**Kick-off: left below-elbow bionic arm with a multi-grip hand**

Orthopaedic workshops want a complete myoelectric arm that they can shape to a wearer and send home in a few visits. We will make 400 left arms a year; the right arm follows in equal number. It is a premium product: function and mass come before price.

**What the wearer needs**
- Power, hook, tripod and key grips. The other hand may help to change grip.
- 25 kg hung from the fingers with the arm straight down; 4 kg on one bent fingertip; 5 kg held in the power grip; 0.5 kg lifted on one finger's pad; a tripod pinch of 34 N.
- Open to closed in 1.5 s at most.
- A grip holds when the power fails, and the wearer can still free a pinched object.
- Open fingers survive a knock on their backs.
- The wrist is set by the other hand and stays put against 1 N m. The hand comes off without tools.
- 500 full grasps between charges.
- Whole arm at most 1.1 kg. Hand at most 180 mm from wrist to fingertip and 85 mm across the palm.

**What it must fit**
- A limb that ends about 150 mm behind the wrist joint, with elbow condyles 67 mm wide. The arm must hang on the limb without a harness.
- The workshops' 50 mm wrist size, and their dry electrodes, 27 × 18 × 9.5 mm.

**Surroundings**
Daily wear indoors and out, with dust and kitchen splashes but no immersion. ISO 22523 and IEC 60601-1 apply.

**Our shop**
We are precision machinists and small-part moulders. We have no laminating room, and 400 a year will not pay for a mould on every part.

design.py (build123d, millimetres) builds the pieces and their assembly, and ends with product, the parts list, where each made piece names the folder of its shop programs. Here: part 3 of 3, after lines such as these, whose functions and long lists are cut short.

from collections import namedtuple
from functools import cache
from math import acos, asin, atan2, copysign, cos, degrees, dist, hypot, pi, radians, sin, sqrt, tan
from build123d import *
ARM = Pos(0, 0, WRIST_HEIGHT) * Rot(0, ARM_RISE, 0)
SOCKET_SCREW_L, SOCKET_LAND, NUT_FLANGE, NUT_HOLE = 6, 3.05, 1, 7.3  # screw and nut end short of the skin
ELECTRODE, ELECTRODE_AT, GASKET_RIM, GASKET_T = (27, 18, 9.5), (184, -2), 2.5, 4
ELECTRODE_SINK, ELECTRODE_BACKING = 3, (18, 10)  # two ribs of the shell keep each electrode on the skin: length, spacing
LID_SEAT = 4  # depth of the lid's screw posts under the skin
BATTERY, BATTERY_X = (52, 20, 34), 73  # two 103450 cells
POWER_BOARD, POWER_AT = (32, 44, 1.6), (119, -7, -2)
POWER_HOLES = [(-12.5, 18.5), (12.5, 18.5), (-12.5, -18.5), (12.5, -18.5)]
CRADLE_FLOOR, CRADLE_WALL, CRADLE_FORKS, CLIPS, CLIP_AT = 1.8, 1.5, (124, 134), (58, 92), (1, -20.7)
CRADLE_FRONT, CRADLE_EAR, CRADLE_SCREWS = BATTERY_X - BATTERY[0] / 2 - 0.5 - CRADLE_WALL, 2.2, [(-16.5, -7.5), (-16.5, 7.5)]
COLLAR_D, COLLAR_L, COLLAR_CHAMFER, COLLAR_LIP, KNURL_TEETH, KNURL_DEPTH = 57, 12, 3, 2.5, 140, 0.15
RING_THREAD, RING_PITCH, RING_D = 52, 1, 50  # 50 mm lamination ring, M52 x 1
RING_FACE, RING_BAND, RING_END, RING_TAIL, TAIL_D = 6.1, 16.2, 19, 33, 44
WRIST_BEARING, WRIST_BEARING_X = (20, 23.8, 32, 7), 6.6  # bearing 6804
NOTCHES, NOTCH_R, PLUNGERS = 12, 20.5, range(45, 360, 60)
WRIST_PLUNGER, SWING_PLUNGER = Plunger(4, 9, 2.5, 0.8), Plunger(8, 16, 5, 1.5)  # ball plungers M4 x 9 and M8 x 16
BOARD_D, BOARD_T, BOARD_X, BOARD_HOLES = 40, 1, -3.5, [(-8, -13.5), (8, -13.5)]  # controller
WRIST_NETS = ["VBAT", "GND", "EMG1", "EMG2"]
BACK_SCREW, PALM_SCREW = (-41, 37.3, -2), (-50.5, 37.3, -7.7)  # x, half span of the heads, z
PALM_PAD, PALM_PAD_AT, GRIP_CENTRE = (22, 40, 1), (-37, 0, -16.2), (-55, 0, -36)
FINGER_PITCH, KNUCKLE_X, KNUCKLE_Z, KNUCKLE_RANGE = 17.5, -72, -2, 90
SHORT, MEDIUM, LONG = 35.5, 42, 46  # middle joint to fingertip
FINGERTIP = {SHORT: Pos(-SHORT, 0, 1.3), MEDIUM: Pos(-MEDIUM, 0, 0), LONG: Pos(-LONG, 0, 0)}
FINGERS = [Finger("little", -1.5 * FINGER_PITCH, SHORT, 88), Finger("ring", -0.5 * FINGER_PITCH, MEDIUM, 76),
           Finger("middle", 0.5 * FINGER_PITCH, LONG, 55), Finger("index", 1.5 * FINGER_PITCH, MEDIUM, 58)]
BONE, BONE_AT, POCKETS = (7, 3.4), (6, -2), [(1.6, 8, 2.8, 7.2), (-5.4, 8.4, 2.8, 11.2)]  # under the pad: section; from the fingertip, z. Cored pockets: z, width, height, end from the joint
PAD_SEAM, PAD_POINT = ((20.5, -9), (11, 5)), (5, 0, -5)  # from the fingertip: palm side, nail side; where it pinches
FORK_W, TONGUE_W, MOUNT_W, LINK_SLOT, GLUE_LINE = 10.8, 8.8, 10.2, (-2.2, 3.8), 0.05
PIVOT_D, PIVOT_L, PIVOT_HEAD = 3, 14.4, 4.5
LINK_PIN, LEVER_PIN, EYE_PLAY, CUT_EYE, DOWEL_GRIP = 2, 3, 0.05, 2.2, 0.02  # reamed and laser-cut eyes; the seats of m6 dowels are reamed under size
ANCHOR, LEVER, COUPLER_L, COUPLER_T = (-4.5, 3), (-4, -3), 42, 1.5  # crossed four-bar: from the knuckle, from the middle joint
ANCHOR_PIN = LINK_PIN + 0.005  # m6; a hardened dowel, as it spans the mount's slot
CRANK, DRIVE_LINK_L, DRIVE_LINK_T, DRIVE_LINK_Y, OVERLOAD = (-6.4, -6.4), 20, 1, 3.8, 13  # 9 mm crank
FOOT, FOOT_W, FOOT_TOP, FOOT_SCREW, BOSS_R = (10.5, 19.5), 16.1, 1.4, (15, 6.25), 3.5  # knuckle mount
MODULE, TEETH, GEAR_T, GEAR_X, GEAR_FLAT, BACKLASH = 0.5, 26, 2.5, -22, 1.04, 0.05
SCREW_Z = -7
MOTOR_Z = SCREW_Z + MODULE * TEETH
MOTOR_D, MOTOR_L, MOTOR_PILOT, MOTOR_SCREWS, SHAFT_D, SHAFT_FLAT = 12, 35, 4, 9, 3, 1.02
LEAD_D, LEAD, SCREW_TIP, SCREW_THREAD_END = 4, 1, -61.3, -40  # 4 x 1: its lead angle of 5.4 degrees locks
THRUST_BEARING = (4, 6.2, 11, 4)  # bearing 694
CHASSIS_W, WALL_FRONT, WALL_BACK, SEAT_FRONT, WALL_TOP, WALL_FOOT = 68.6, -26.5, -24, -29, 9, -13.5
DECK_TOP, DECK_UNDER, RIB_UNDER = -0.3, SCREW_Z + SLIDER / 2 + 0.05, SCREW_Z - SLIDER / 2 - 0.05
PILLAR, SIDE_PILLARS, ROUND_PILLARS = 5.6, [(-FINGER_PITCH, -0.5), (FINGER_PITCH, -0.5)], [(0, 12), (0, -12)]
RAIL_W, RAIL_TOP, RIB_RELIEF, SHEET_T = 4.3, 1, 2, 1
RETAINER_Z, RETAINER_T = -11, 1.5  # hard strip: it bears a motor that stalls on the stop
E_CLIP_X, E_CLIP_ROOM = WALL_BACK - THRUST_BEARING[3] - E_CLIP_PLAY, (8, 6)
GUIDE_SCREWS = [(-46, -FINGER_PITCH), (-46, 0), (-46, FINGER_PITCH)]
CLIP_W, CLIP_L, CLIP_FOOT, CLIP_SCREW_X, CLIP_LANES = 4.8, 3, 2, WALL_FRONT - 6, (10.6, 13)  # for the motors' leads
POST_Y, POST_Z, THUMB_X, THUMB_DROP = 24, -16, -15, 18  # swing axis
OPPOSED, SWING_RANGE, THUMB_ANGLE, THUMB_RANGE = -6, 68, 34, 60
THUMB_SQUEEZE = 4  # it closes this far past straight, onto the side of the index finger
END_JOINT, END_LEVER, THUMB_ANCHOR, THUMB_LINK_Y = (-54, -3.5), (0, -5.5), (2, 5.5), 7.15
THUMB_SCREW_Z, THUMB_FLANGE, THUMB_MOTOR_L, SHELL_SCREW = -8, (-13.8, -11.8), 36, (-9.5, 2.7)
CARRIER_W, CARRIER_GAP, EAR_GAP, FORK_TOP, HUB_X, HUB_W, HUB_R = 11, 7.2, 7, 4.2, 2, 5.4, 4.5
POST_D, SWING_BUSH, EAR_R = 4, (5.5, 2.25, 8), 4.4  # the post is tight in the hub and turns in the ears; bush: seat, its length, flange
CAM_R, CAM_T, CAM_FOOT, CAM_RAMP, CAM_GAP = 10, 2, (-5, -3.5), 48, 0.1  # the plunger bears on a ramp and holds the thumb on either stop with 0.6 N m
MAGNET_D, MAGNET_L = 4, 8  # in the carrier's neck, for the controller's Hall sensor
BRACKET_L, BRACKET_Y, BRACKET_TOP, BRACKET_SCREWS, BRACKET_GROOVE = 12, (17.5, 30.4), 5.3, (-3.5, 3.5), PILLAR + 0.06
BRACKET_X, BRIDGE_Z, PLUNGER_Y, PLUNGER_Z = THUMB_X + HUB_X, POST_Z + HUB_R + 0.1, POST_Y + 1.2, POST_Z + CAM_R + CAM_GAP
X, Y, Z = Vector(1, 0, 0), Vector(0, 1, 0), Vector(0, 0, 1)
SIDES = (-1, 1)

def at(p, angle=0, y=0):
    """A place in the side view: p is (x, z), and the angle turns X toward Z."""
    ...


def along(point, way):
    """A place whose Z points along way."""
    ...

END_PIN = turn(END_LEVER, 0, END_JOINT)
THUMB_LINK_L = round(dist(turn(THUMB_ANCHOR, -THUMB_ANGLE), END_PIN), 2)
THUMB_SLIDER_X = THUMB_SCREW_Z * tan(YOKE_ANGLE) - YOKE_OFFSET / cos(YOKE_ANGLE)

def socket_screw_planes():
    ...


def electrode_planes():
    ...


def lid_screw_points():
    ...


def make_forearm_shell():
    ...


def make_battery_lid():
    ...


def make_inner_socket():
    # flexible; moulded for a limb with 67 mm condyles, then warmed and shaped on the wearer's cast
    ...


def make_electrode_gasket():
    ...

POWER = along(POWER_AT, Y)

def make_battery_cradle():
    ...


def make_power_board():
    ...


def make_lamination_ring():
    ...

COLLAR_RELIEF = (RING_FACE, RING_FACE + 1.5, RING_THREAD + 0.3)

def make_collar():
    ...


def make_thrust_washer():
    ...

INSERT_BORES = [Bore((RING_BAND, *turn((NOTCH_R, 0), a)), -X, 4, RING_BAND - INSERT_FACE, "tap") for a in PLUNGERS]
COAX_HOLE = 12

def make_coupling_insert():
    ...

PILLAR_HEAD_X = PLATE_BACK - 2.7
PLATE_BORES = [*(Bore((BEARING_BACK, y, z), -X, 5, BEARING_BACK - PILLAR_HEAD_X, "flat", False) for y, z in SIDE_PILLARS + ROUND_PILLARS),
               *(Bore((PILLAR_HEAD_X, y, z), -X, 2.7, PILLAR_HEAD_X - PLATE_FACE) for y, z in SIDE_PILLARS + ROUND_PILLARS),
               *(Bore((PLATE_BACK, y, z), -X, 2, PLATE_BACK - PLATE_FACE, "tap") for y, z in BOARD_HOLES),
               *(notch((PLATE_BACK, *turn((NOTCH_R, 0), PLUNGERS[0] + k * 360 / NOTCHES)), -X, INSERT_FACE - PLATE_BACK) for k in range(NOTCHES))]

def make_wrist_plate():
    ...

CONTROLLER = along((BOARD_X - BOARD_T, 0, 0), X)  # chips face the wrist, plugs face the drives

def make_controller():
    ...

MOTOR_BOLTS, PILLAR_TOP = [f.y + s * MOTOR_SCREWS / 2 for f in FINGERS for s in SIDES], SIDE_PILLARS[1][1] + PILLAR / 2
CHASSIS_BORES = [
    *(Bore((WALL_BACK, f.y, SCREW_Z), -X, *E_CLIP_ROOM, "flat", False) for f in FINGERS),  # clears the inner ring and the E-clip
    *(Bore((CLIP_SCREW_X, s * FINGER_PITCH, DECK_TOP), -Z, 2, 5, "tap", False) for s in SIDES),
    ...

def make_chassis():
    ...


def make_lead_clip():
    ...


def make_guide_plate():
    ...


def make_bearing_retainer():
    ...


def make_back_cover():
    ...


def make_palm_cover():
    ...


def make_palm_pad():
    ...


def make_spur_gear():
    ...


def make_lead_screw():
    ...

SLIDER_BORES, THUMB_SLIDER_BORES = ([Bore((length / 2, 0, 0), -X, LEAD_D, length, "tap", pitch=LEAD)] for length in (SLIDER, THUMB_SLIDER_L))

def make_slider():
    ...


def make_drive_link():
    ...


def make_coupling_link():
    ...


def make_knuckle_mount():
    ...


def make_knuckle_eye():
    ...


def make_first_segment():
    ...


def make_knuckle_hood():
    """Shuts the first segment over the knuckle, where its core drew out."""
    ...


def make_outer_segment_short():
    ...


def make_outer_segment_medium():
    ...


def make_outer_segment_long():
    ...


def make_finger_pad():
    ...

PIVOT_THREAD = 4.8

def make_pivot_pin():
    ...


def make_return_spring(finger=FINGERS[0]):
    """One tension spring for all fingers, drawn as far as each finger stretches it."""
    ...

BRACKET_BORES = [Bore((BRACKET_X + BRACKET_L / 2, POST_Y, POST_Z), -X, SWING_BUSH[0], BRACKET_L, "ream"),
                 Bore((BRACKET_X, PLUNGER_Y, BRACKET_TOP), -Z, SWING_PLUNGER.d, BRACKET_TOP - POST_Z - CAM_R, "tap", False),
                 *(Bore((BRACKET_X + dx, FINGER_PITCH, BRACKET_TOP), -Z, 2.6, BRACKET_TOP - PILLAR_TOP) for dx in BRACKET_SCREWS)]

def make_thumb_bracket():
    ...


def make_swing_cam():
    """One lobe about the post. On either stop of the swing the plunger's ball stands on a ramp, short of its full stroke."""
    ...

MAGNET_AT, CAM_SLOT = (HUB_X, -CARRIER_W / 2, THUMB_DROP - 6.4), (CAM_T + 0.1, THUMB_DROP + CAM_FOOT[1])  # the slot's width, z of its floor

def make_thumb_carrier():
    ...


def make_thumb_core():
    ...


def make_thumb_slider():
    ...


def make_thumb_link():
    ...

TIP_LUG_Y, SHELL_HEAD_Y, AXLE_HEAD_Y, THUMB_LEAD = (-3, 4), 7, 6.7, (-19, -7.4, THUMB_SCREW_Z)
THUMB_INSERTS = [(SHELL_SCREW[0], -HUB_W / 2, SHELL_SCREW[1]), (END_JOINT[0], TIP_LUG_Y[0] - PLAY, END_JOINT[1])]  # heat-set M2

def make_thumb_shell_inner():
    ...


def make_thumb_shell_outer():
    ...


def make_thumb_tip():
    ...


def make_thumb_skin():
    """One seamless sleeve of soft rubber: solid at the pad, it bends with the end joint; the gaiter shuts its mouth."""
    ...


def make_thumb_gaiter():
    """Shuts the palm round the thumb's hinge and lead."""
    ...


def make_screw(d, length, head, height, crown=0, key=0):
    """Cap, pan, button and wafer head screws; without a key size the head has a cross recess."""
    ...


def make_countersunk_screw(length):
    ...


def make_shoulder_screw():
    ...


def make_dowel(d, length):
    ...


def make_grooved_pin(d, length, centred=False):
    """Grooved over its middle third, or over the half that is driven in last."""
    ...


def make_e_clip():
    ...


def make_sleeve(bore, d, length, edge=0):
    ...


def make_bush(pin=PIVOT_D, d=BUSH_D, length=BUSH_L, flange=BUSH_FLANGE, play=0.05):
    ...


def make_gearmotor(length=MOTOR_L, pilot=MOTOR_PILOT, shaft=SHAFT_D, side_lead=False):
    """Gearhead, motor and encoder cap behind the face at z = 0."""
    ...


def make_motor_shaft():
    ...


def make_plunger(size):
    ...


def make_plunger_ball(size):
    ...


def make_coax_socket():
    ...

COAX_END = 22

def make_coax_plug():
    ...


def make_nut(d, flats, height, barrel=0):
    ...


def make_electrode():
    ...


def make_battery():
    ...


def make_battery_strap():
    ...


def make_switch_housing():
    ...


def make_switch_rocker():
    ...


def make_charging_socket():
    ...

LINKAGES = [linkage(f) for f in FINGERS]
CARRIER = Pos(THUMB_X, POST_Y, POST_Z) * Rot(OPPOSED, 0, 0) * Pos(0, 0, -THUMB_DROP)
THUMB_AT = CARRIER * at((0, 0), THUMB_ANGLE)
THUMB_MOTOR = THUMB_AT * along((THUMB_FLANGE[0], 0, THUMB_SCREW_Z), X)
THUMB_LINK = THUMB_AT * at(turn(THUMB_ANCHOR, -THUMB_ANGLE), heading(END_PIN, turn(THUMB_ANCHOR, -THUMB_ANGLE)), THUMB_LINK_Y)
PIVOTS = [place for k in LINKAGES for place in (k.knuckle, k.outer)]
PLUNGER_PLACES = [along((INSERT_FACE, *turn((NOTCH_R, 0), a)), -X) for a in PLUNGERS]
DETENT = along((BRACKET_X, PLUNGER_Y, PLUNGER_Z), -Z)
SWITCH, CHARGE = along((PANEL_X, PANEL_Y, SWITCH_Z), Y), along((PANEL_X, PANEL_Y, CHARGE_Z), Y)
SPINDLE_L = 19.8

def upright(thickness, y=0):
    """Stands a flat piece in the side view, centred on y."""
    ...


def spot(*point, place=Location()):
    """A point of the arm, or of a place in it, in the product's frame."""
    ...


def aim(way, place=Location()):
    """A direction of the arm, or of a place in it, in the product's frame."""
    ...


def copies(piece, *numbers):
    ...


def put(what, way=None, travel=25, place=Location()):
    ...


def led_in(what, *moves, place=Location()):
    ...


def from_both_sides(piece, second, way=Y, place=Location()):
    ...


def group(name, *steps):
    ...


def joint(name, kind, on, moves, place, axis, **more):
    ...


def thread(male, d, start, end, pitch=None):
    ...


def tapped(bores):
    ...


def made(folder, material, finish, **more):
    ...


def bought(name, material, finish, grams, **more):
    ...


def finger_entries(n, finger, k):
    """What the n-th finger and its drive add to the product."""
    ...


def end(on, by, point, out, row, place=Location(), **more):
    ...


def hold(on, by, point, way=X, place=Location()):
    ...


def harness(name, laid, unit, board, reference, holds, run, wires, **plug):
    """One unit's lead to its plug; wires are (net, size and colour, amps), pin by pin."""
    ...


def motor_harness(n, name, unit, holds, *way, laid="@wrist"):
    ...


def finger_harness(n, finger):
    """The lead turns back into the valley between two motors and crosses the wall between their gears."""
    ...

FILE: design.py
def thumb_harness():
    """The lead crosses the flexion axis, climbs the carrier and lies in a loop that the swing draws out."""
    holds = {"motor": {"tie": "Thumb motor-1", "at": spot(*THUMB_LEAD, place=THUMB_AT), "along": aim(X, THUMB_AT)},
             "carrier": {"tie": "Thumb carrier-1", "at": spot(HUB_X, -6.8, 12.5, place=CARRIER), "along": aim(Z, CARRIER)}}
    return motor_harness(5, "thumb", end("Thumb motor-1", "lead", (THUMB_FLANGE[0] - THUMB_MOTOR_L + 3, *THUMB_LEAD[1:]), X, Z, THUMB_AT, pitch=0.8), holds,
                         28, "motor", 38, spot(-3, -7.4, -3, place=THUMB_AT), "carrier", 35, spot(-13, 16, -15), spot(-13, 7, -11), spot(-15, 5, -6), laid="Thumb pivot-1")


def forearm_harnesses():
    board, front = "Power board-1", BATTERY_X - BATTERY[0] / 2
    heavy, light, thin = "AWG22 silicone {}".format, "AWG26 silicone {}".format, "AWG26 PTFE {}".format
    yield harness("Wrist", "@cradle", end("Coaxial plug-1", "lead", (COAX_END, 0, 0), X, Y), board, "J2",
                  {name: {"by": "Battery cradle-1", "at": spot(x, *CLIP_AT), "along": aim(X)} for name, x in zip(("front", "rear"), CLIPS)},
                  ["unit", 48, spot(36, 0, -10), "front", 34.5, "rear", 48, spot(108, 7, -21), spot(116, 19, -16), "plug"],
                  zip(WRIST_NETS, (heavy("red"), heavy("black"), light("white"), light("grey")), (4.5, 4.5, 0.001, 0.001)))
    yield harness("Switch", "@switch", end("Switch housing-1", "solder", (-2.4, 3.5, -18), -X, -Y, SWITCH, pitch=7, after="Switch housing-1"), board, "J3", {},
                  ["unit", 45, spot(122, 17, -1), spot(116, 22, 4), spot(120, 21, 10), "plug"], [("FUSED", heavy("red"), 4.5), ("SWITCHED", heavy("orange"), 4.5)])
    yield harness("Charger", "Charging socket nut-1", end("Charging socket-1", "solder", (-0.8, 0, -16), -X, Y, CHARGE, pitch=2.6, after="Charging socket-1"), board, "J4", {},
                  ["unit", 35, spot(126, 19, -16), spot(121, 13, -19), "plug"], [("CHARGE", thin("red"), 0.8), ("GND", thin("black"), 0.8), ("NTC", thin("yellow"), 0.001)])
    yield harness("Battery", "Battery strap-1", end("Battery-1", "lead", (front + 5, BATTERY[1] / 2, 6), Y, Z), board, "J1",
                  {"pack": hold("Battery-1", "tape", (front + 38, BATTERY[1] / 2 + 1.8, 6))},
                  ["unit", 40, spot(front + 12, 17, 6), "pack", 34, spot(100, 20, 6), "plug"],
                  [("CELL", heavy("red"), 4.5), ("GND", heavy("black"), 4.5), ("NTC", light("yellow"), 0.001)])
    ways = ([(154, -30.5, -2), (145, -18, 0), (141, 2, 2), (128, 7, 2), (115, 10, 1)], [(154, 30.5, -2), (147, 19, -3), (141, 8, -2), (128, 11, -1), (113, 16, -3)])
    for n, (plane, length, way) in enumerate(zip(electrode_planes(), (115, 115), ways), 1):
        run = {"via": ["unit", length, *(spot(*point) for point in way), "plug"], "cover": "twisted"}
        yield harness(f"Electrode {n}", "@socket", end(f"Electrode-{n}", "lead", (-ELECTRODE[0] / 2, 0, 5.2), -X, Y, plane.location), board, f"J{n + 4}", {}, run,
                      [(net, f"AWG28 silicone {colour}", 0.003) for net, colour in (("VEMG", "red"), (f"RAW{n}", "white"), ("GND", "black"))], keyed="numbered sleeve")


def of_fingers(key):
    return [entry for n, (finger, k) in enumerate(zip(FINGERS, LINKAGES), 1) for entry in finger_entries(n, finger, k)[key]]


if __name__ == "__main__":
    bush, gear, plunger, ball = make_bush(), make_spur_gear(), make_plunger(WRIST_PLUNGER), make_plunger_ball(WRIST_PLUNGER)
    mount, first, hood, medium, pad = make_knuckle_mount(), make_first_segment(), make_knuckle_hood(), make_outer_segment_medium(), make_finger_pad()
    coupler, link, nut, lead_screw, pivot = make_coupling_link(), make_drive_link(), make_slider(), make_lead_screw(), make_pivot_pin()
    motor, shaft, retainer, gasket, electrode = make_gearmotor(), make_motor_shaft(), make_bearing_retainer(), make_electrode_gasket(), make_electrode()
    inner_ring, outer_ring = make_sleeve(*THRUST_BEARING[:2], THRUST_BEARING[3], 0.15), make_sleeve(THRUST_BEARING[1] + 0.1, *THRUST_BEARING[2:], 0.15)
    anchor_pin, lever_pin = make_dowel(ANCHOR_PIN, 10), make_grooved_pin(LEVER_PIN, 8)

    long_pin, thumb_pin, spacer, insert = make_grooved_pin(LINK_PIN, 14, True), make_grooved_pin(LINK_PIN, 14), make_sleeve(2.2, 4, 3), make_sleeve(3, 4, -4)
    eye, swing_bush, e_clip = make_knuckle_eye(), make_bush(POST_D, *SWING_BUSH, play=0.03), make_e_clip()
    clip, motor_bolt, cradle_screw = make_lead_clip(), make_screw(1.6, 5, 3, 1.6, key=1.5), make_screw(3, 6, 5.6, 2.4, 1.2)
    mount_screw, pillar_screw, retainer_screw = make_screw(2, 6, 3.8, 2, key=1.5), *(make_screw(2.5, length, 4.5, 2.5, key=2) for length in (8, 6))
    plate_screw, board_screw = make_screw(2, 5, 4, 1.6, 0.8), make_screw(2, 8, 4, 1.6, 0.8)
    pivot_screw, tapping_screw, socket_screw = make_screw(2, 4, PIVOT_HEAD, 0.7, 0.3), make_screw(2.2, 6.5, 4.2, 1.8, 0.8), make_screw(5, SOCKET_SCREW_L, 9.5, 2.75, 2.4, key=3)
    small_insert, cover_screw, lid_screw, flat_nut = make_sleeve(2, 3, -4), make_countersunk_screw(6), make_countersunk_screw(8), make_nut(5, 12, NUT_FLANGE, 4)
    assembly = Compound(children=[
        ARM * make_forearm_shell(),  # Forearm shell-1
        ARM * make_inner_socket(),  # Inner socket-1
        *[ARM * p.location * socket_screw for p in socket_screw_planes()],  # Socket screw
        *[ARM * p.offset(-SOCKET_SCREW_L).location * flat_nut for p in socket_screw_planes()],  # Socket nut
        *[ARM * p.location * gasket for p in electrode_planes()],  # Electrode gasket
        *[ARM * p.offset(-ELECTRODE_SINK).location * electrode for p in electrode_planes()],  # Electrode
        ARM * make_battery_cradle(),  # Battery cradle-1
        *[ARM * along((CRADLE_FRONT, y, z), X) * insert for y, z in CRADLE_SCREWS],  # Cradle insert
        *[ARM * along((CRADLE_FRONT + CRADLE_EAR, y, z), X) * cradle_screw for y, z in CRADLE_SCREWS],  # Cradle screw
        ARM * Pos(BATTERY_X, 0, 0) * make_battery(),  # Battery-1
        ARM * make_battery_strap(),  # Battery strap-1
        ARM * POWER * make_power_board(),  # Power board-1
        *[ARM * POWER * Pos(u, v, POWER_BOARD[2]) * tapping_screw for u, v in POWER_HOLES],  # Power board screw
        ARM * make_battery_lid(),  # Battery lid-1
        *[ARM * along(p - Y * LID_SEAT, Y) * insert for p in lid_screw_points()],  # Lid insert
        *[ARM * along(p, Y) * lid_screw for p in lid_screw_points()],  # Lid screw
        ARM * SWITCH * make_switch_housing(),  # Switch housing-1
        ARM * SWITCH * make_switch_rocker(),  # Switch rocker-1
        ARM * CHARGE * make_charging_socket(),  # Charging socket-1
        ARM * CHARGE * Pos(0, 0, -4) * make_nut(8, 10, 2),  # Charging socket nut-1
        ARM * make_lamination_ring(),  # Lamination ring-1
        ARM * make_coupling_insert(),  # Coupling insert-1
        ARM * make_coax_plug(),  # Coaxial plug-1
        ARM * along((RING_BAND, 0, 0), X) * make_nut(COAX_HOLE, 15, 2.5),  # Coaxial plug nut-1
        *[ARM * place * plunger for place in PLUNGER_PLACES],  # Plunger
        *[ARM * place * ball for place in PLUNGER_PLACES],  # Plunger ball
        ARM * along((WRIST_BEARING_X, 0, 0), X) * make_sleeve(WRIST_BEARING[1] + 0.1, *WRIST_BEARING[2:], 0.3),  # Wrist bearing outer-1
        ARM * along((WRIST_BEARING_X, 0, 0), X) * make_sleeve(*WRIST_BEARING[:2], WRIST_BEARING[3], 0.3),  # Wrist bearing inner-1
        ARM * make_collar(),  # Collar-1
        ARM * along((COLLAR_LIP, 0, 0), X) * make_thrust_washer(),  # Thrust washer-1
        ARM * make_wrist_plate(),  # Wrist plate-1
        ARM * make_coax_socket(),  # Coaxial socket-1
        ARM * CONTROLLER * make_controller(),  # Controller-1
        *[ARM * along((BOARD_X, y, z), X) * spacer for y, z in BOARD_HOLES],  # Board spacer
        *[ARM * along((BOARD_X - BOARD_T, y, z), -X) * board_screw for y, z in BOARD_HOLES],  # Board screw
        ARM * make_chassis(),  # Chassis-1
        *[ARM * along((PILLAR_HEAD_X, y, z), X) * pillar_screw for y, z in SIDE_PILLARS + ROUND_PILLARS],  # Pillar screw
        ARM * Pos(0, 0, RIB_UNDER - SHEET_T) * make_guide_plate(),  # Guide plate-1
        *[ARM * along((x, y, RIB_UNDER - SHEET_T), -Z) * plate_screw for x, y in GUIDE_SCREWS],  # Plate screw
        *[ARM * along((WALL_BACK, s * FINGER_PITCH, SCREW_Z), X) * retainer for s in SIDES],  # Bearing retainer
        *[ARM * along((WALL_BACK + RETAINER_T, s * FINGER_PITCH, RETAINER_Z), X) * retainer_screw for s in SIDES],  # Retainer screw
        *[ARM * Pos(0, s * FINGER_PITCH, 0) * clip for s in SIDES],  # Lead clip
        *[ARM * Pos(CLIP_SCREW_X, s * FINGER_PITCH, DECK_TOP + CLIP_FOOT) * plate_screw for s in SIDES],  # Plate screw
        *[ARM * along((WALL_FRONT, f.y, MOTOR_Z), X) * motor for f in FINGERS],  # Finger motor
        *[ARM * along((WALL_FRONT, f.y, MOTOR_Z), X) * shaft for f in FINGERS],  # Finger motor shaft
        *[ARM * along((WALL_BACK, y, MOTOR_Z), X) * motor_bolt for y in MOTOR_BOLTS],  # Motor bolt
        *[ARM * along((GEAR_X, f.y, MOTOR_Z), X) * gear for f in FINGERS],  # Motor gear
        *[ARM * along((GEAR_X, f.y, SCREW_Z), X) * Rot(0, 0, 180 / TEETH) * gear for f in FINGERS],  # Spindle gear
        *[ARM * along((0, f.y, SCREW_Z), X) * Rot(0, 0, 180 / TEETH) * lead_screw for f in FINGERS],  # Lead screw
        *[ARM * along((WALL_BACK, f.y, SCREW_Z), -X) * inner_ring for f in FINGERS],  # Thrust bearing inner
        *[ARM * along((WALL_BACK, f.y, SCREW_Z), -X) * outer_ring for f in FINGERS],  # Thrust bearing outer
        *[ARM * along((E_CLIP_X, f.y, SCREW_Z), -X) * e_clip for f in FINGERS],  # Screw clip
        *[ARM * k.slider * nut for k in LINKAGES],  # Slider
        *[ARM * k.link * upright(DRIVE_LINK_T, s * DRIVE_LINK_Y) * link for k in LINKAGES for s in SIDES],  # Drive link
        *[ARM * k.knuckle * mount for k in LINKAGES],  # Knuckle mount
        *[ARM * k.knuckle * Pos(FOOT_SCREW[0], s * FOOT_SCREW[1], FOOT_TOP) * mount_screw for k in LINKAGES for s in SIDES],  # Mount screw
        *[ARM * k.first * first for k in LINKAGES],  # First segment
        *[ARM * k.first * hood for k in LINKAGES],  # Knuckle hood
        *[ARM * k.first * along((0, 0, 0), Y * s) * eye for k in LINKAGES for s in SIDES],  # Knuckle eye
        ARM * LINKAGES[0].outer * make_outer_segment_short(),  # Outer segment short-1
        *[ARM * k.outer * medium for k in LINKAGES[1::2]],  # Outer segment medium
        ARM * LINKAGES[2].outer * make_outer_segment_long(),  # Outer segment long-1
        *[ARM * k.outer * FINGERTIP[f.length] * pad for f, k in zip(FINGERS, LINKAGES)],  # Finger pad
        *[ARM * k.coupler * upright(COUPLER_T) * coupler for k in LINKAGES],  # Coupling link
        ARM * LINKAGES[0].spring * make_return_spring(FINGERS[0]),  # Return spring little-1
        ARM * LINKAGES[1].spring * make_return_spring(FINGERS[1]),  # Return spring ring-1
        ARM * LINKAGES[2].spring * make_return_spring(FINGERS[2]),  # Return spring middle-1
        ARM * LINKAGES[3].spring * make_return_spring(FINGERS[3]),  # Return spring index-1
        *[ARM * k.knuckle * at(ANCHOR) * along((0, -5, 0), Y) * anchor_pin for k in LINKAGES],  # Anchor pin
        *[ARM * k.outer * at(LEVER) * along((0, -TONGUE_W / 2, 0), Y) * lever_pin for k in LINKAGES],  # Link pin
        *[ARM * k.first * at(CRANK) * along((0, -7, 0), Y) * long_pin for k in LINKAGES],  # Crank pin
        *[ARM * place * along((0, -PIVOT_L / 2, 0), Y) * pivot for place in PIVOTS],  # Pivot pin
        *[ARM * place * along((0, s * PIVOT_L / 2, 0), Y * s) * pivot_screw for place in PIVOTS for s in SIDES],  # Pivot screw
        *[ARM * k.outer * along((0, s * TONGUE_W / 2, 0), Y * s) * bush for k in LINKAGES for s in SIDES],  # Bush
        ARM * make_thumb_bracket(),  # Thumb bracket-1
        *[ARM * along((BRACKET_X + dx, FINGER_PITCH, BRACKET_TOP), Z) * pillar_screw for dx in BRACKET_SCREWS],  # Bracket screw
        *[ARM * along((BRACKET_X + s * EAR_GAP / 2, POST_Y, POST_Z), X * -s) * swing_bush for s in SIDES],  # Swing bush
        ARM * DETENT * make_plunger(SWING_PLUNGER),  # Swing plunger-1
        ARM * DETENT * Pos(0, 0, -CAM_GAP) * make_plunger_ball(SWING_PLUNGER),  # Swing plunger ball-1
        ARM * along((BRACKET_X - BRACKET_L / 2, POST_Y, POST_Z), X) * make_dowel(POST_D, BRACKET_L),  # Thumb post-1
        ARM * CARRIER * make_thumb_carrier(),  # Thumb carrier-1
        ARM * CARRIER * along((HUB_X - CAM_T / 2, 0, THUMB_DROP), X) * make_swing_cam(),  # Swing cam-1
        ARM * CARRIER * along(MAGNET_AT, Y) * make_sleeve(0, MAGNET_D, MAGNET_L, 0.2),  # Magnet-1
        ARM * CARRIER * along((0, -5, 0), Y) * make_dowel(PIVOT_D, 10),  # Thumb pivot-1
        ARM * CARRIER * at(THUMB_ANCHOR) * along((0, 8.7, 0), -Y) * thumb_pin,  # Thumb link pin-1
        ARM * THUMB_AT * at(END_PIN) * along((0, 8.2, 0), -Y) * thumb_pin,  # Thumb link pin-2
        ARM * THUMB_AT * make_thumb_core(),  # Thumb core-1
        *[ARM * THUMB_AT * along((0, s * HUB_W / 2, 0), Y * s) * bush for s in SIDES],  # Bush
        ARM * THUMB_MOTOR * make_gearmotor(THUMB_MOTOR_L, 5, LEAD_D, True),  # Thumb motor-1
        ARM * THUMB_MOTOR * Pos(0, 0, -6) * make_sleeve(0, LEAD_D, SPINDLE_L + 6, 0.4),  # Thumb motor spindle-1
        *[ARM * THUMB_MOTOR * Pos(s * MOTOR_SCREWS / 2, 0, 2) * motor_bolt for s in SIDES],  # Motor screw
        ARM * THUMB_AT * Pos(THUMB_SLIDER_X, 0, THUMB_SCREW_Z) * make_thumb_slider(),  # Thumb slider-1
        ARM * THUMB_LINK * upright(COUPLER_T) * make_thumb_link(),  # Thumb link-1
        ARM * THUMB_AT * make_thumb_shell_inner(),  # Thumb shell inner-1
        *[ARM * THUMB_AT * along(p, Y) * small_insert for p in THUMB_INSERTS],  # Thumb insert
        ARM * THUMB_AT * make_thumb_shell_outer(),  # Thumb shell outer-1
        ARM * THUMB_AT * at(SHELL_SCREW) * along((0, SHELL_HEAD_Y, 0), Y) * make_screw(2, 14, 3.8, 2, key=1.5),  # Thumb shell screw-1
        ARM * THUMB_AT * at(END_JOINT) * along((0, AXLE_HEAD_Y, 0), Y) * make_shoulder_screw(),  # Thumb axle-1
        ARM * THUMB_AT * make_thumb_tip(),  # Thumb tip-1
        ARM * THUMB_AT * make_thumb_skin(),  # Thumb skin-1
        ARM * make_thumb_gaiter(),  # Thumb gaiter-1
        ARM * make_back_cover(),  # Back cover-1
        ARM * make_palm_cover(),  # Palm cover-1
        ARM * Pos(PALM_PAD_AT) * Pos(0, 0, -PALM_PAD[2]) * make_palm_pad(),  # Palm pad-1
        *[ARM * along((x, s * y, z), Y * s) * cover_screw for x, y, z in (BACK_SCREW, PALM_SCREW) for s in SIDES],  # Cover screw
    ])

    LACQUER, ALLOY, ALUMINIUM, STAINLESS = "#0c0c0e gloss paint", "aluminium 7075-T6", "aluminium 6061-T6", "stainless steel 303"
    FILLED_NYLON, SMOOTH_RUBBER = "PA6-GF30", "#101012 rubber"
    FINGER_MOTOR = "coreless planetary gear motor 12 x 35, 7.4 V, 20:1, 650 rpm, 57 mNm at 0.65 A, 87 mNm at 1 A, two-channel Hall encoder"
    THUMB_DRIVE = "coreless planetary gear motor 12 x 36 with thrust bearing and 4 x 1 spindle, 7.4 V, 30:1, 430 rpm, 180 N at 0.65 A, 270 N at 1 A, two-channel Hall encoder"
    COAX, PLUNGER = "four-pole coaxial wrist connector (slip ring), 12 V 5 A", "ball plunger M4 x 9, slot, steel, heavy spring, 12 to 22 N, with locking patch"
    ROCKER, JACK = "snap-in rocker switch, 1-pole, 24 V 6 A, with solder tags", "keyed three-pole push-pull charging socket, panel thread M8, 30 V 2 A"
    HEAVY_PLUNGER = "ball plunger M8 x 16, slot, steel, heavy spring, 47 to 73 N, with locking patch"
    SCREW_BEARING = "ball bearing 694-2Z, 4 x 11 x 4"  # the hook grip's 420 N of thrust count as 210 N against a static rating of 350 N
    MOTOR_THREADS = [thread(False, 1.6, (s * MOTOR_SCREWS / 2, 0, 0), (s * MOTOR_SCREWS / 2, 0, -3.5)) for s in SIDES]
    OPEN_HAND = {f.name: -f.angle for f in FINGERS}
    FOUR, EACH_PLUNGER = range(1, 5), range(1, len(PLUNGERS) + 1)
    product = {
        "name": "Below-elbow myoelectric prosthesis with a five-motor left hand",
        "yearly": 400,  # the left ones of some 800 arms
        "pieces": {
            "Forearm shell": made("forearm_shell", FILLED_NYLON, "#141516 gloss paint"),
            "Inner socket": made("inner_socket", "TPU", "black plastic"),
            "Electrode gasket": made("electrode_gasket", "silicone", "grey rubber"),
            "Battery cradle": made("battery_cradle", "PA12", "dark grey plastic"),
            "Battery lid": made("battery_lid", "PA12", "#141516 gloss paint"),
            "Power board": made("power_board", "FR4", "green"),
            "Lamination ring": made("lamination_ring", "brass C360", "brass", threads=[thread(True, RING_THREAD, (RING_FACE, 0, 0), (RING_BAND - 1, 0, 0), RING_PITCH)]),
            "Coupling insert": made("coupling_insert", ALUMINIUM, "aluminium", threads=tapped(INSERT_BORES)),
            "Collar": made("collar", ALUMINIUM, "aluminium", threads=[thread(False, RING_THREAD, (COLLAR_RELIEF[1], 0, 0), (COLLAR_L, 0, 0), RING_PITCH)]),
            "Thrust washer": made("thrust_washer", "acetal (POM)", "white plastic"),
            "Wrist plate": made("wrist_plate", ALLOY, "aluminium", threads=tapped(PLATE_BORES)),
            "Controller": made("controller", "FR4", "green"),
            "Chassis": made("chassis", ALLOY, "aluminium", threads=tapped(CHASSIS_BORES)),
            "Guide plate": made("guide_plate", "stainless spring steel 301", "stainless steel"),
            "Bearing retainer": made("bearing_retainer", "stainless spring steel 301", "stainless steel"),
            "Lead clip": made("lead_clip", "PA12", "dark grey plastic"),
            "Motor gear": made("motor_gear", STAINLESS, "stainless steel"),
            "Spindle gear": made("spindle_gear", "brass C360", "brass"),
            "Lead screw": made("lead_screw", STAINLESS, "stainless steel", threads=[thread(True, LEAD_D, (0, 0, SCREW_TIP), (0, 0, SCREW_THREAD_END), LEAD)]),
            "Slider": made("slider", "phosphor bronze", "bronze", threads=tapped(SLIDER_BORES)),
            "Drive link": made("drive_link", "stainless spring steel 301", "stainless steel"),
            "Coupling link": made("coupling_link", "stainless spring steel 301", "stainless steel"),
            "Knuckle mount": made("knuckle_mount", ALLOY, "aluminium"),
            "Knuckle eye": made("knuckle_eye", "phosphor bronze", "bronze"),
            "First segment": made("first_segment", FILLED_NYLON, LACQUER),
            "Knuckle hood": made("knuckle_hood", FILLED_NYLON, LACQUER),
            **{f"Outer segment {size}": made(f"outer_segment_{size}", FILLED_NYLON, LACQUER) for size in ("short", "medium", "long")},
            "Finger pad": made("finger_pad", "rubber NBR", SMOOTH_RUBBER),
            "Pivot pin": made("pivot_pin", "stainless steel 420", "stainless steel", threads=[thread(False, 2, (0, 0, z), (0, 0, abs(z - PIVOT_THREAD))) for z in (0, PIVOT_L)]),
            **{f"Return spring {f.name}": made(f"return_spring_{f.name}", "spring steel", "blackened steel") for f in FINGERS},  # one spring at four lengths
            "Thumb bracket": made("thumb_bracket", ALLOY, "black anodised aluminium", threads=tapped(BRACKET_BORES)),
            "Thumb carrier": made("thumb_carrier", ALLOY, "black anodised aluminium"),
            "Swing cam": made("swing_cam", "stainless steel 420", "stainless steel"),
            "Thumb core": made("thumb_core", ALLOY, "aluminium"),
            "Thumb slider": made("thumb_slider", "phosphor bronze", "bronze", threads=tapped(THUMB_SLIDER_BORES)),
            "Thumb link": made("thumb_link", "stainless spring steel 301", "stainless steel"),
            "Thumb shell inner": made("thumb_shell_inner", FILLED_NYLON, "black plastic"),
            "Thumb shell outer": made("thumb_shell_outer", FILLED_NYLON, "black plastic"),
            "Thumb tip": made("thumb_tip", FILLED_NYLON, "black plastic"),
            "Thumb skin": made("thumb_skin", "rubber NBR", SMOOTH_RUBBER),
            "Thumb gaiter": made("thumb_gaiter", "rubber NBR", SMOOTH_RUBBER),
            "Back cover": made("back_cover", "PA12", LACQUER),
            "Palm cover": made("palm_cover", "PA12", LACQUER),
            "Palm pad": made("palm_pad", "rubber NBR", "black rubber"),
            "Finger motor": bought(FINGER_MOTOR, "steel", "nickel", 17, threads=MOTOR_THREADS),
            "Finger motor shaft": bought(FINGER_MOTOR, "steel", "steel", 0.7),
            "Thumb motor": bought(THUMB_DRIVE, "steel", "nickel", 18, threads=MOTOR_THREADS),
            "Thumb motor spindle": bought(THUMB_DRIVE, "stainless steel", "steel", 2.3, threads=[thread(True, LEAD_D, (0, 0, 2), (0, 0, SPINDLE_L), LEAD)]),
            "Thrust bearing inner": bought(SCREW_BEARING, "bearing steel", "steel", 0.5), "Thrust bearing outer": bought(SCREW_BEARING, "bearing steel", "steel", 1.25),
            "Wrist bearing inner": {"bought": "BEARING 6804"}, "Wrist bearing outer": {"bought": "BEARING 6804"}, "Screw clip": {"bought": "DIN6799 3.2"},
            "Bush": bought("flanged plain bush 3 x 4.5 x 2.75, flange 7.5, plastic", "bearing polymer", "dark grey plastic", 0.07),
            "Plunger": bought(PLUNGER, "mild steel", "blackened steel", 0.67, threads=[thread(True, WRIST_PLUNGER.d, (0, 0, -WRIST_PLUNGER.length), (0, 0, 0))]),
            "Plunger ball": bought(PLUNGER, "hardened steel", "hardened steel", 0.064),
            "Swing plunger": bought(HEAVY_PLUNGER, "mild steel", "blackened steel", 4.2, threads=[thread(True, SWING_PLUNGER.d, (0, 0, -SWING_PLUNGER.length), (0, 0, 0))]),
            "Swing plunger ball": bought(HEAVY_PLUNGER, "hardened steel", "hardened steel", 0.51),
            "Swing bush": bought("flanged plain bush 4 x 5.5 x 3, flange 8, PTFE-lined bronze", "bronze", "bronze", 0.45),
            "Coaxial socket": bought(COAX, "PBT and gilt brass", "black plastic", 2),
            "Coaxial plug": bought(COAX, "PBT and gilt brass", "gold", 4, threads=[thread(True, COAX_HOLE, (RING_BAND, 0, 0), (COAX_END, 0, 0), 1)]),
            "Coaxial plug nut": bought("panel nut M12 x 1", "brass", "nickel", 1.7, threads=[thread(False, COAX_HOLE, (0, 0, 0), (0, 0, 2.5), 1)]),
            "Electrode": bought("myoelectric dry electrode 27 x 18 x 9.5, 6 to 9 V, envelope output", "ABS and titanium", "grey plastic", 4.5),
            "Battery": bought("lithium-ion pack 2S 103450, 7.4 V 2000 mAh 5 A, with protection, balancing and thermistor", "cells in shrink sleeve", "blue plastic", 76),
            "Battery strap": bought("hook-and-loop strap 10 x 150", "fabric", "black fabric", 0.8),
            "Switch housing": bought(ROCKER, "pa66", "black plastic", 3), "Switch rocker": bought(ROCKER, "pa66", "black plastic", 0.9),
            "Charging socket": bought(JACK, "pa6, glass-filled", "black plastic", 1, threads=[thread(True, 8, (0, 0, -12), (0, 0, 0), 0.75)]),
            "Charging socket nut": bought("panel nut M8 x 0.75", "brass", "nickel", 0.6, threads=[thread(False, 8, (0, 0, 0), (0, 0, 2), 0.75)]),
            "Socket screw": {"bought": "ISO7380 M5x6", "finish": "stainless steel"},
            "Socket nut": bought("flat socket nut M5 x 5 with hexagon flange 12", "stainless steel", "stainless steel", 1.4, threads=[thread(False, 5, (0, 0, 0), (0, 0, 5))]),
            "Cover screw": bought("countersunk screw ISO 7046 M3 x 6, cross recess", "stainless steel", "stainless steel", 0.4, threads=[thread(True, 3, (0, 0, -1.5), (0, 0, -6))]),
            "Lid screw": bought("countersunk screw ISO 7046 M3 x 8, cross recess", "stainless steel", "stainless steel", 0.5, threads=[thread(True, 3, (0, 0, -1.5), (0, 0, -8))]),
            "Pivot screw": bought("wafer head screw M2 x 4, head 4.5, cross recess, with locking patch", "stainless steel", "stainless steel", 0.16, threads=[thread(True, 2, (0, 0, 0), (0, 0, -4))]),
            "Board spacer": bought("round spacer M2 x 3, bore 2.2, outside 4, nylon", "nylon", "white plastic", 0.03),
            "Thumb axle": bought("shoulder screw 3 x 10, M2", "stainless steel", "blackened steel", 0.8, threads=[thread(True, 2, (0, 0, -10), (0, 0, -14))]),
            "Lid insert": {"bought": "INSERT M3x4"}, "Cradle insert": {"bought": "INSERT M3x4"}, "Thumb insert": {"bought": "INSERT M2x4"},
            "Cradle screw": {"bought": "ISO7045 M3x6"}, "Power board screw": {"bought": "TAPPING 2.2x6.5"}, "Magnet": {"bought": "MAGNET 4x8"},
            "Board screw": {"bought": "ISO7045 M2x8"}, "Plate screw": {"bought": "ISO7045 M2x5"}, "Bracket screw": {"bought": "ISO4762 M2.5x8"},
            "Motor screw": {"bought": "ISO4762 M1.6x5"}, "Motor bolt": {"bought": "ISO4762 M1.6x5"}, "Mount screw": {"bought": "ISO4762 M2x6"}, "Pillar screw": {"bought": "ISO4762 M2.5x8"},
            "Retainer screw": {"bought": "ISO4762 M2.5x6"}, "Thumb shell screw": {"bought": "ISO4762 M2x14"}, "Thumb post": {"bought": "ISO2338 4x12"}, "Thumb pivot": {"bought": "ISO2338 3x10"},
            "Link pin": bought("grooved pin ISO 8745 3 x 8", "steel", "zinc steel", 0.45),
            "Anchor pin": bought("hardened dowel pin 2 m6 x 10, steel, ISO 8734", "hardened steel, 60 HRC", "ground steel", 0.25),
            "Thumb link pin": bought("grooved pin ISO 8745 2 x 14", "steel", "zinc steel", 0.35),
            "Crank pin": bought("grooved pin ISO 8742 2 x 14", "steel", "zinc steel", 0.35)},
        "bodies": {
            "forearm": ["Forearm shell-1"],
            "hand": ["Wrist plate-1", "Wrist bearing inner-1", "Coaxial socket-1", "Controller-1", "Chassis-1", "Guide plate-1", "Thumb bracket-1", "Swing plunger-1", *copies("Swing bush", 1, 2),
                     "Back cover-1", "Palm cover-1", "Palm pad-1", "Thumb gaiter-1", *copies("Board spacer", 1, 2), *copies("Board screw", 1, 2), *copies("Bearing retainer", 1, 2),
                     *copies("Bracket screw", 1, 2), *copies("Pillar screw", *FOUR), *copies("Cover screw", *FOUR), *copies("Lead clip", 1, 2),
                     *copies("Plate screw", *range(1, 6)), *copies("Retainer screw", 1, 2), *of_fingers("hand")],
            **dict(of_fingers("bodies")),
            "thumb carrier": ["Thumb carrier-1", "Magnet-1", "Thumb pivot-1", "Thumb link pin-1", "Thumb post-1", "Swing cam-1"],
            "thumb root": ["Thumb core-1", "Thumb motor-1", "Thumb shell inner-1", "Thumb shell outer-1", "Thumb shell screw-1", "Thumb axle-1", "Thumb skin-1",
                           *copies("Bush", 9, 10), *copies("Motor screw", 1, 2), *copies("Thumb insert", 1, 2)],
            "thumb coupler": ["Thumb link-1"], "thumb slider": ["Thumb slider-1"], "thumb spindle": ["Thumb motor spindle-1"], "rocker": ["Switch rocker-1"],
            "swing ball": ["Swing plunger ball-1"], **{f"ball {n}": [f"Plunger ball-{n}"] for n in EACH_PLUNGER}},
        "joins": [
            ["Lamination ring-1", "Forearm shell-1", "glue"], ["Coupling insert-1", "Lamination ring-1", "press"], ["Wrist bearing outer-1", "Coupling insert-1", "press"],
            ["Battery strap-1", "Battery cradle-1", "tie"], ["Battery strap-1", "Battery-1", "tie"],  # its ends overlap and close by hook and loop
            ["Switch housing-1", "Forearm shell-1", "snap"],
            ["Coaxial socket-1", "Controller-1", "solder"], ["Palm pad-1", "Palm cover-1", "glue"], ["Swing cam-1", "Thumb carrier-1", "glue"],
            ["Magnet-1", "Thumb carrier-1", "glue"], ["Thumb link pin-2", "Thumb tip-1", "press"],
            ["Thumb skin-1", "Thumb tip-1", "glue"], ["Thumb gaiter-1", "Thumb bracket-1", "glue"], ["Thumb gaiter-1", "Thumb skin-1", "glue"],
            # the rims of skin and gaiter are bonded down on the shells where they meet
            *([f"Thumb {rubber}-1", f"Thumb shell {half}-1", "glue"] for rubber in ("skin", "gaiter") for half in ("inner", "outer")),
            *([c, "Thumb carrier-1", "press"] for c in ("Thumb pivot-1", "Thumb link pin-1", "Thumb post-1")),
            *([c, "Thumb bracket-1", "press"] for c in copies("Swing bush", 1, 2)),
            *([c, "Thumb core-1", "press"] for c in copies("Bush", 9, 10)),
            # the knurled inserts are melted in
            *([c, "Forearm shell-1", "press"] for c in copies("Lid insert", 1, 2) + copies("Cradle insert", 1, 2)),
            *([c, "Thumb shell inner-1", "press"] for c in copies("Thumb insert", 1, 2)),
            *([f"Electrode gasket-{n}", c, "press"] for n in (1, 2) for c in ("Inner socket-1", f"Electrode-{n}")), *of_fingers("joins")],
        "joints": [
            joint("wrist", "hinge", "forearm", "hand", Pos(WRIST_BEARING_X + WRIST_BEARING[3] / 2, 0, 0), X, holds_by=["Plunger ball-1", "Wrist plate-1"]),
            *of_fingers("joints"),
            joint("thumb swing", "hinge", "hand", "thumb carrier", Pos(BRACKET_X, POST_Y, POST_Z), X, range=[0, SWING_RANGE], after=OPEN_HAND, holds_by=["Swing plunger ball-1", "Swing cam-1"]),
            joint("thumb", "hinge", "thumb carrier", "thumb root", THUMB_AT, Y, range=[THUMB_ANGLE - THUMB_RANGE, THUMB_ANGLE + THUMB_SQUEEZE]),
            joint("thumb anchor", "hinge", "thumb carrier", "thumb coupler", THUMB_LINK, Y),
            joint("thumb stroke", "slide", "thumb root", "thumb slider", THUMB_AT * Pos(THUMB_SLIDER_X, 0, THUMB_SCREW_Z), X),
            joint("thumb screw", "hinge", "thumb root", "thumb spindle", THUMB_MOTOR, Z),
            joint("switch", "hinge", "forearm", "rocker", SWITCH * Pos(0, 0, 1), X, range=[0, 20]),
            joint("swing plunger", "slide", "hand", "swing ball", DETENT, -Z, range=[-CAM_GAP, SWING_PLUNGER.stroke - CAM_GAP]),
            *(joint(f"plunger {n}", "slide", "forearm", f"ball {n}", place, -Z, range=[0, WRIST_PLUNGER.stroke]) for n, place in enumerate(PLUNGER_PLACES, 1))],
        "stops": [*of_fingers("stops"), *({"joint": "thumb swing", "at": angle, "between": ["Thumb carrier-1", "Thumb bracket-1"]} for angle in (0, SWING_RANGE))],
        "loops": [*of_fingers("loops"),
                  {"between": ["thumb coupler", "thumb end joint"], "at": spot(-THUMB_LINK_L, 0, 0, place=THUMB_LINK), "axis": aim(Y, CARRIER)},
                  {"between": ["thumb carrier", "thumb slider"], "type": "slot", "at": spot(THUMB_SLIDER_X, 0, THUMB_SCREW_Z, place=THUMB_AT),
                   "axis": aim(Y, CARRIER), "along": aim(Z, CARRIER * at((0, 0), THUMB_RANGE / 2))}],
        "couples": [*of_fingers("couples"), {"follows": "thumb screw", "drive": "thumb stroke", "ratio": -360 / LEAD, "between": ["Thumb motor spindle-1", "Thumb slider-1"]}],
        "followers": [{"joint": "swing plunger", "between": ["Swing plunger ball-1", "Swing cam-1"], "toward": -1},
                      *({"joint": f"plunger {n}", "between": [f"Plunger ball-{n}", "Wrist plate-1"], "toward": -1} for n in EACH_PLUNGER)],
        # The thumb's tip turns on its axle, and the skin bends with it.
        "limbs": [{"name": "thumb end joint", "of": "Thumb skin-1", "box": [[-80, -15, -20], [END_JOINT[0], 15, 5]], "at": spot(0, 0, 0, place=THUMB_AT * at(END_JOINT)),
                   "axis": aim(Y, CARRIER), "range": [-10, 32], "with": ["Thumb tip-1", "Thumb link pin-2"]}],
        "slings": [["Thumb gaiter-1", "hand", "thumb root"]],
        "bends": [["Thumb gaiter-1", c] for c in ("Thumb carrier-1", "Magnet-1")],  # the carrier's neck, with the magnet sunk in it, takes the rubber along
        "springs": of_fingers("springs"),
        "drives": [*of_fingers("drives"), {"joint": "thumb", "by": ["Thumb motor-1", "Thumb motor spindle-1"], "rated": 1.4, "peak": 2.1, "speed": 46}],
        "tools": [{"on": "Palm pad-1", "at": spot(*GRIP_CENTRE), "payload_kg": 5},  # a bottle or a pan held by friction in the power grip
                  {"on": "Finger pad-3", "at": spot(*PAD_POINT, place=LINKAGES[2].outer * FINGERTIP[LONG]), "payload_kg": 0.5}],  # what one motor lifts at the fingertip
        "carries": [{"on": copies("First segment", *FOUR), "newtons": 250, "way": aim(-X)}],  # a 25 kg bag in the hook grip hangs on the locked lead screws

        # Rails: the 7.4 V pack gives 5 A through fuse F1, the rocker switch, which is the stop and cuts all drives, and Q1, which cuts the arm while it charges.
        # VBAT crosses the wrist's coaxial connector to the controller, whose step-down converter U2 gives 3.3 V, 500 mA.
        # Only the arm's own medical charger (8.4 V, 0.8 A, doubly insulated) fits the keyed socket; it reads the pack's thermistor and comes in through F2 (1 A) and a diode.
        # Motors 1 to 5, little finger to thumb: MOSFET bridges behind 1 A fuses, driven by U11 to U15 and chopped at 1 A by the comparators U21 to U23,
        # on plugs J2 to J6, whose leads also carry each encoder. A motor is switched off as soon as it stalls, so that the peak lasts tenths of a second.
        # Electrodes: power board J5 and J6, then two poles of the wrist to U1. Hall sensor U3 reads the thumb's swing.
        # BZ1 beeps for a change of grip and a low battery; the fitter sets thresholds and grips through an adapter on the wrist's connector.
        # The lead screws lock without brakes; with the power off, the wearer frees a pinch by swinging the thumb aside.
        "harnesses": [*(finger_harness(n, f) for n, f in enumerate(FINGERS, 1)), thumb_harness(), *forearm_harnesses()],
        "order": [  # screws in metal get thread locker; lead screws, gears, link pins and the wrist's notches are greased
            *of_fingers("fingers"),
            group("thumb drive", put("Thumb core-1"), *from_both_sides("Bush", 10, Y, CARRIER), put("Thumb slider-1", Y, 15, THUMB_AT),
                  put(["Thumb motor-1", "Thumb motor spindle-1"], -X, 30, THUMB_AT),
                  *(led_in(f"Motor screw-{n}", X * 5.5, Y * s * 10, place=THUMB_AT) for n, s in enumerate(SIDES, 1))),  # a ball-end key passes the trunnions at 7 degrees
            group("bracket", put("Thumb bracket-1"), *(led_in(f"Swing bush-{n}", X * -s * 2.5, Z * -12) for n, s in enumerate(SIDES, 1))),  # a bolt draws each bush home
            group("thumb end", put("Thumb tip-1"), put("Thumb link pin-2", -Y, 20, THUMB_AT)),
            group("thumb shell", put("Thumb shell inner-1"), put(copies("Thumb insert", 1, 2), Y, 15, CARRIER)),
            group("thumb", put("Thumb carrier-1"), put("Swing cam-1", Z, 15, CARRIER), put("Magnet-1", -Y, 10, CARRIER), put("Thumb link pin-1", -Y, 20, CARRIER),
                  put("@thumb drive", -Z, 30, CARRIER * at((0, 0), THUMB_RANGE / 2)), put("Thumb pivot-1", Y, 20, CARRIER), put("@thumb shell", -Y, 20, CARRIER),
                  put("@thumb end", Y, 25, CARRIER), put("Thumb link-1", Y, 10, CARRIER), put("Thumb shell outer-1", Y, 20, CARRIER),
                  put(["Thumb shell screw-1", "Thumb axle-1"], Y, 25, CARRIER), put("@bracket", Z), put("Thumb post-1", X), put(["Swing plunger-1", "Swing plunger ball-1"], Z),
                  put("Thumb gaiter-1", -X, 90, THUMB_AT), put("Thumb skin-1", -X, 90, THUMB_AT)),  # both are stretched on over the tip
            group("palm", put("Palm cover-1"), put("Palm pad-1", -Z)),
            group("controller", put("Controller-1"), put("Coaxial socket-1", X)),
            group("wrist", put("Wrist plate-1"), put("Thrust washer-1", -X), put("Collar-1", -X), put(copies("Board spacer", 1, 2), -X),
                  put("@controller", -X), put(copies("Board screw", 1, 2), -X)),
            group("hand", put("Chassis-1"), *of_fingers("fitting"), put("Guide plate-1", -Z, 10), put(copies("Plate screw", 1, 2, 3), -Z, 10),
                  put(copies("Bearing retainer", 1, 2), X, 30), put(copies("Retainer screw", 1, 2), X, 30), put(copies("Spindle gear", *FOUR), X, 30),
                  *of_fingers("motors"),
                  put(copies("Lead clip", 1, 2), Z), put(copies("Plate screw", 4, 5), Z), led_in("@palm", Z * -13, X * 90), *from_both_sides("Cover screw", 4),
                  put("@thumb", Y, 35), put(copies("Bracket screw", 1, 2), Z), put("@wrist", X), put(copies("Pillar screw", *FOUR), X),
                  put("Back cover-1", Z, 45), *from_both_sides("Cover screw", 2)),
            group("coupling", put("Coupling insert-1"), put("Coaxial plug-1", -X), put("Coaxial plug nut-1", X),
                  *(put([f"Plunger-{n}", f"Plunger ball-{n}"], X) for n in EACH_PLUNGER), put("Lamination ring-1", X), put(["Wrist bearing inner-1", "Wrist bearing outer-1"], -X)),
            group("cradle", put("Battery cradle-1"), put("Power board-1", Y), put(copies("Power board screw", *FOUR), Y)),
            group("socket", put("Inner socket-1"),
                  *(put(f"{piece}-{n}", Z, 20, p.location) for piece in ("Electrode gasket", "Electrode") for n, p in enumerate(electrode_planes(), 1))),
            group("switch", put(["Switch housing-1", "Switch rocker-1"])), group("charger", put("Charging socket-1")),  # their leads are soldered on the bench
            put("Forearm shell-1"), put(copies("Lid insert", 1, 2), Y), put(copies("Cradle insert", 1, 2), X, 240), put("@coupling", -X, 30),
            put("@cradle", X, 240), put(copies("Cradle screw", 1, 2), X, 240), put("@switch", Y, 30), put("@charger", Y), put("Charging socket nut-1", -Y, 17),
            put("Battery-1", Y, 55), {"put": ["Battery strap-1"], "in_place": "wound"}, put("@socket", X, 130),
            *(put(f"Socket {piece}-{n}", way, 15, p.location) for piece, way in (("nut", -Z), ("screw", Z)) for n, p in enumerate(socket_screw_planes(), 1)),
            put("Battery lid-1", Y), put(copies("Lid screw", 1, 2), Y), put("@hand", -X, 30)],  # the collar is screwed on as the hand goes in
        "show": [
            {"move": {**OPEN_HAND, "thumb": -20}, "seconds": 1.2},  # lets go
            {"move": {"wrist": -90, "thumb swing": SWING_RANGE}, "seconds": 1},  # the wearer sets wrist and thumb
            {"move": {**{f.name: 85 - f.angle for f in FINGERS}, "thumb": 10}, "seconds": 1.2},  # fist
            {"move": {"thumb": THUMB_ANGLE + 1.5}, "seconds": 0.6},  # key grip
            {"move": {**{f.name: 25 - f.angle for f in FINGERS}, "thumb": -8}, "seconds": 1},
            {"move": {"wrist": 0, "thumb swing": 0}, "seconds": 1},
            {"move": {**{f.name: 0 for f in FINGERS}, "thumb": 0}, "seconds": 1}],  # tripod pinch
        "stands": False,
        "mounted": ["Inner socket-1"],  # the wearer's limb holds it
        "spec": {"grams": 950,
                 "volts": 7.4,
                 "loads": [{"on": "Outer segment long-1", "newtons": 40, "way": aim(Z, LINKAGES[2].outer),  # 4 kg on one locked fingertip
                            "at": spot(BONE_AT[0] + 4, 0, BONE_AT[1], place=LINKAGES[2].outer * FINGERTIP[LONG])},
                           {"on": "Finger pad-3", "newtons": 16, "way": aim(Z, LINKAGES[2].outer)},  # a tripod pinch
                           {"on": "Thumb tip-1", "newtons": 34, "way": aim(-Z, THUMB_AT), "at": spot(-66, 0, -6.5, place=THUMB_AT)}]}}
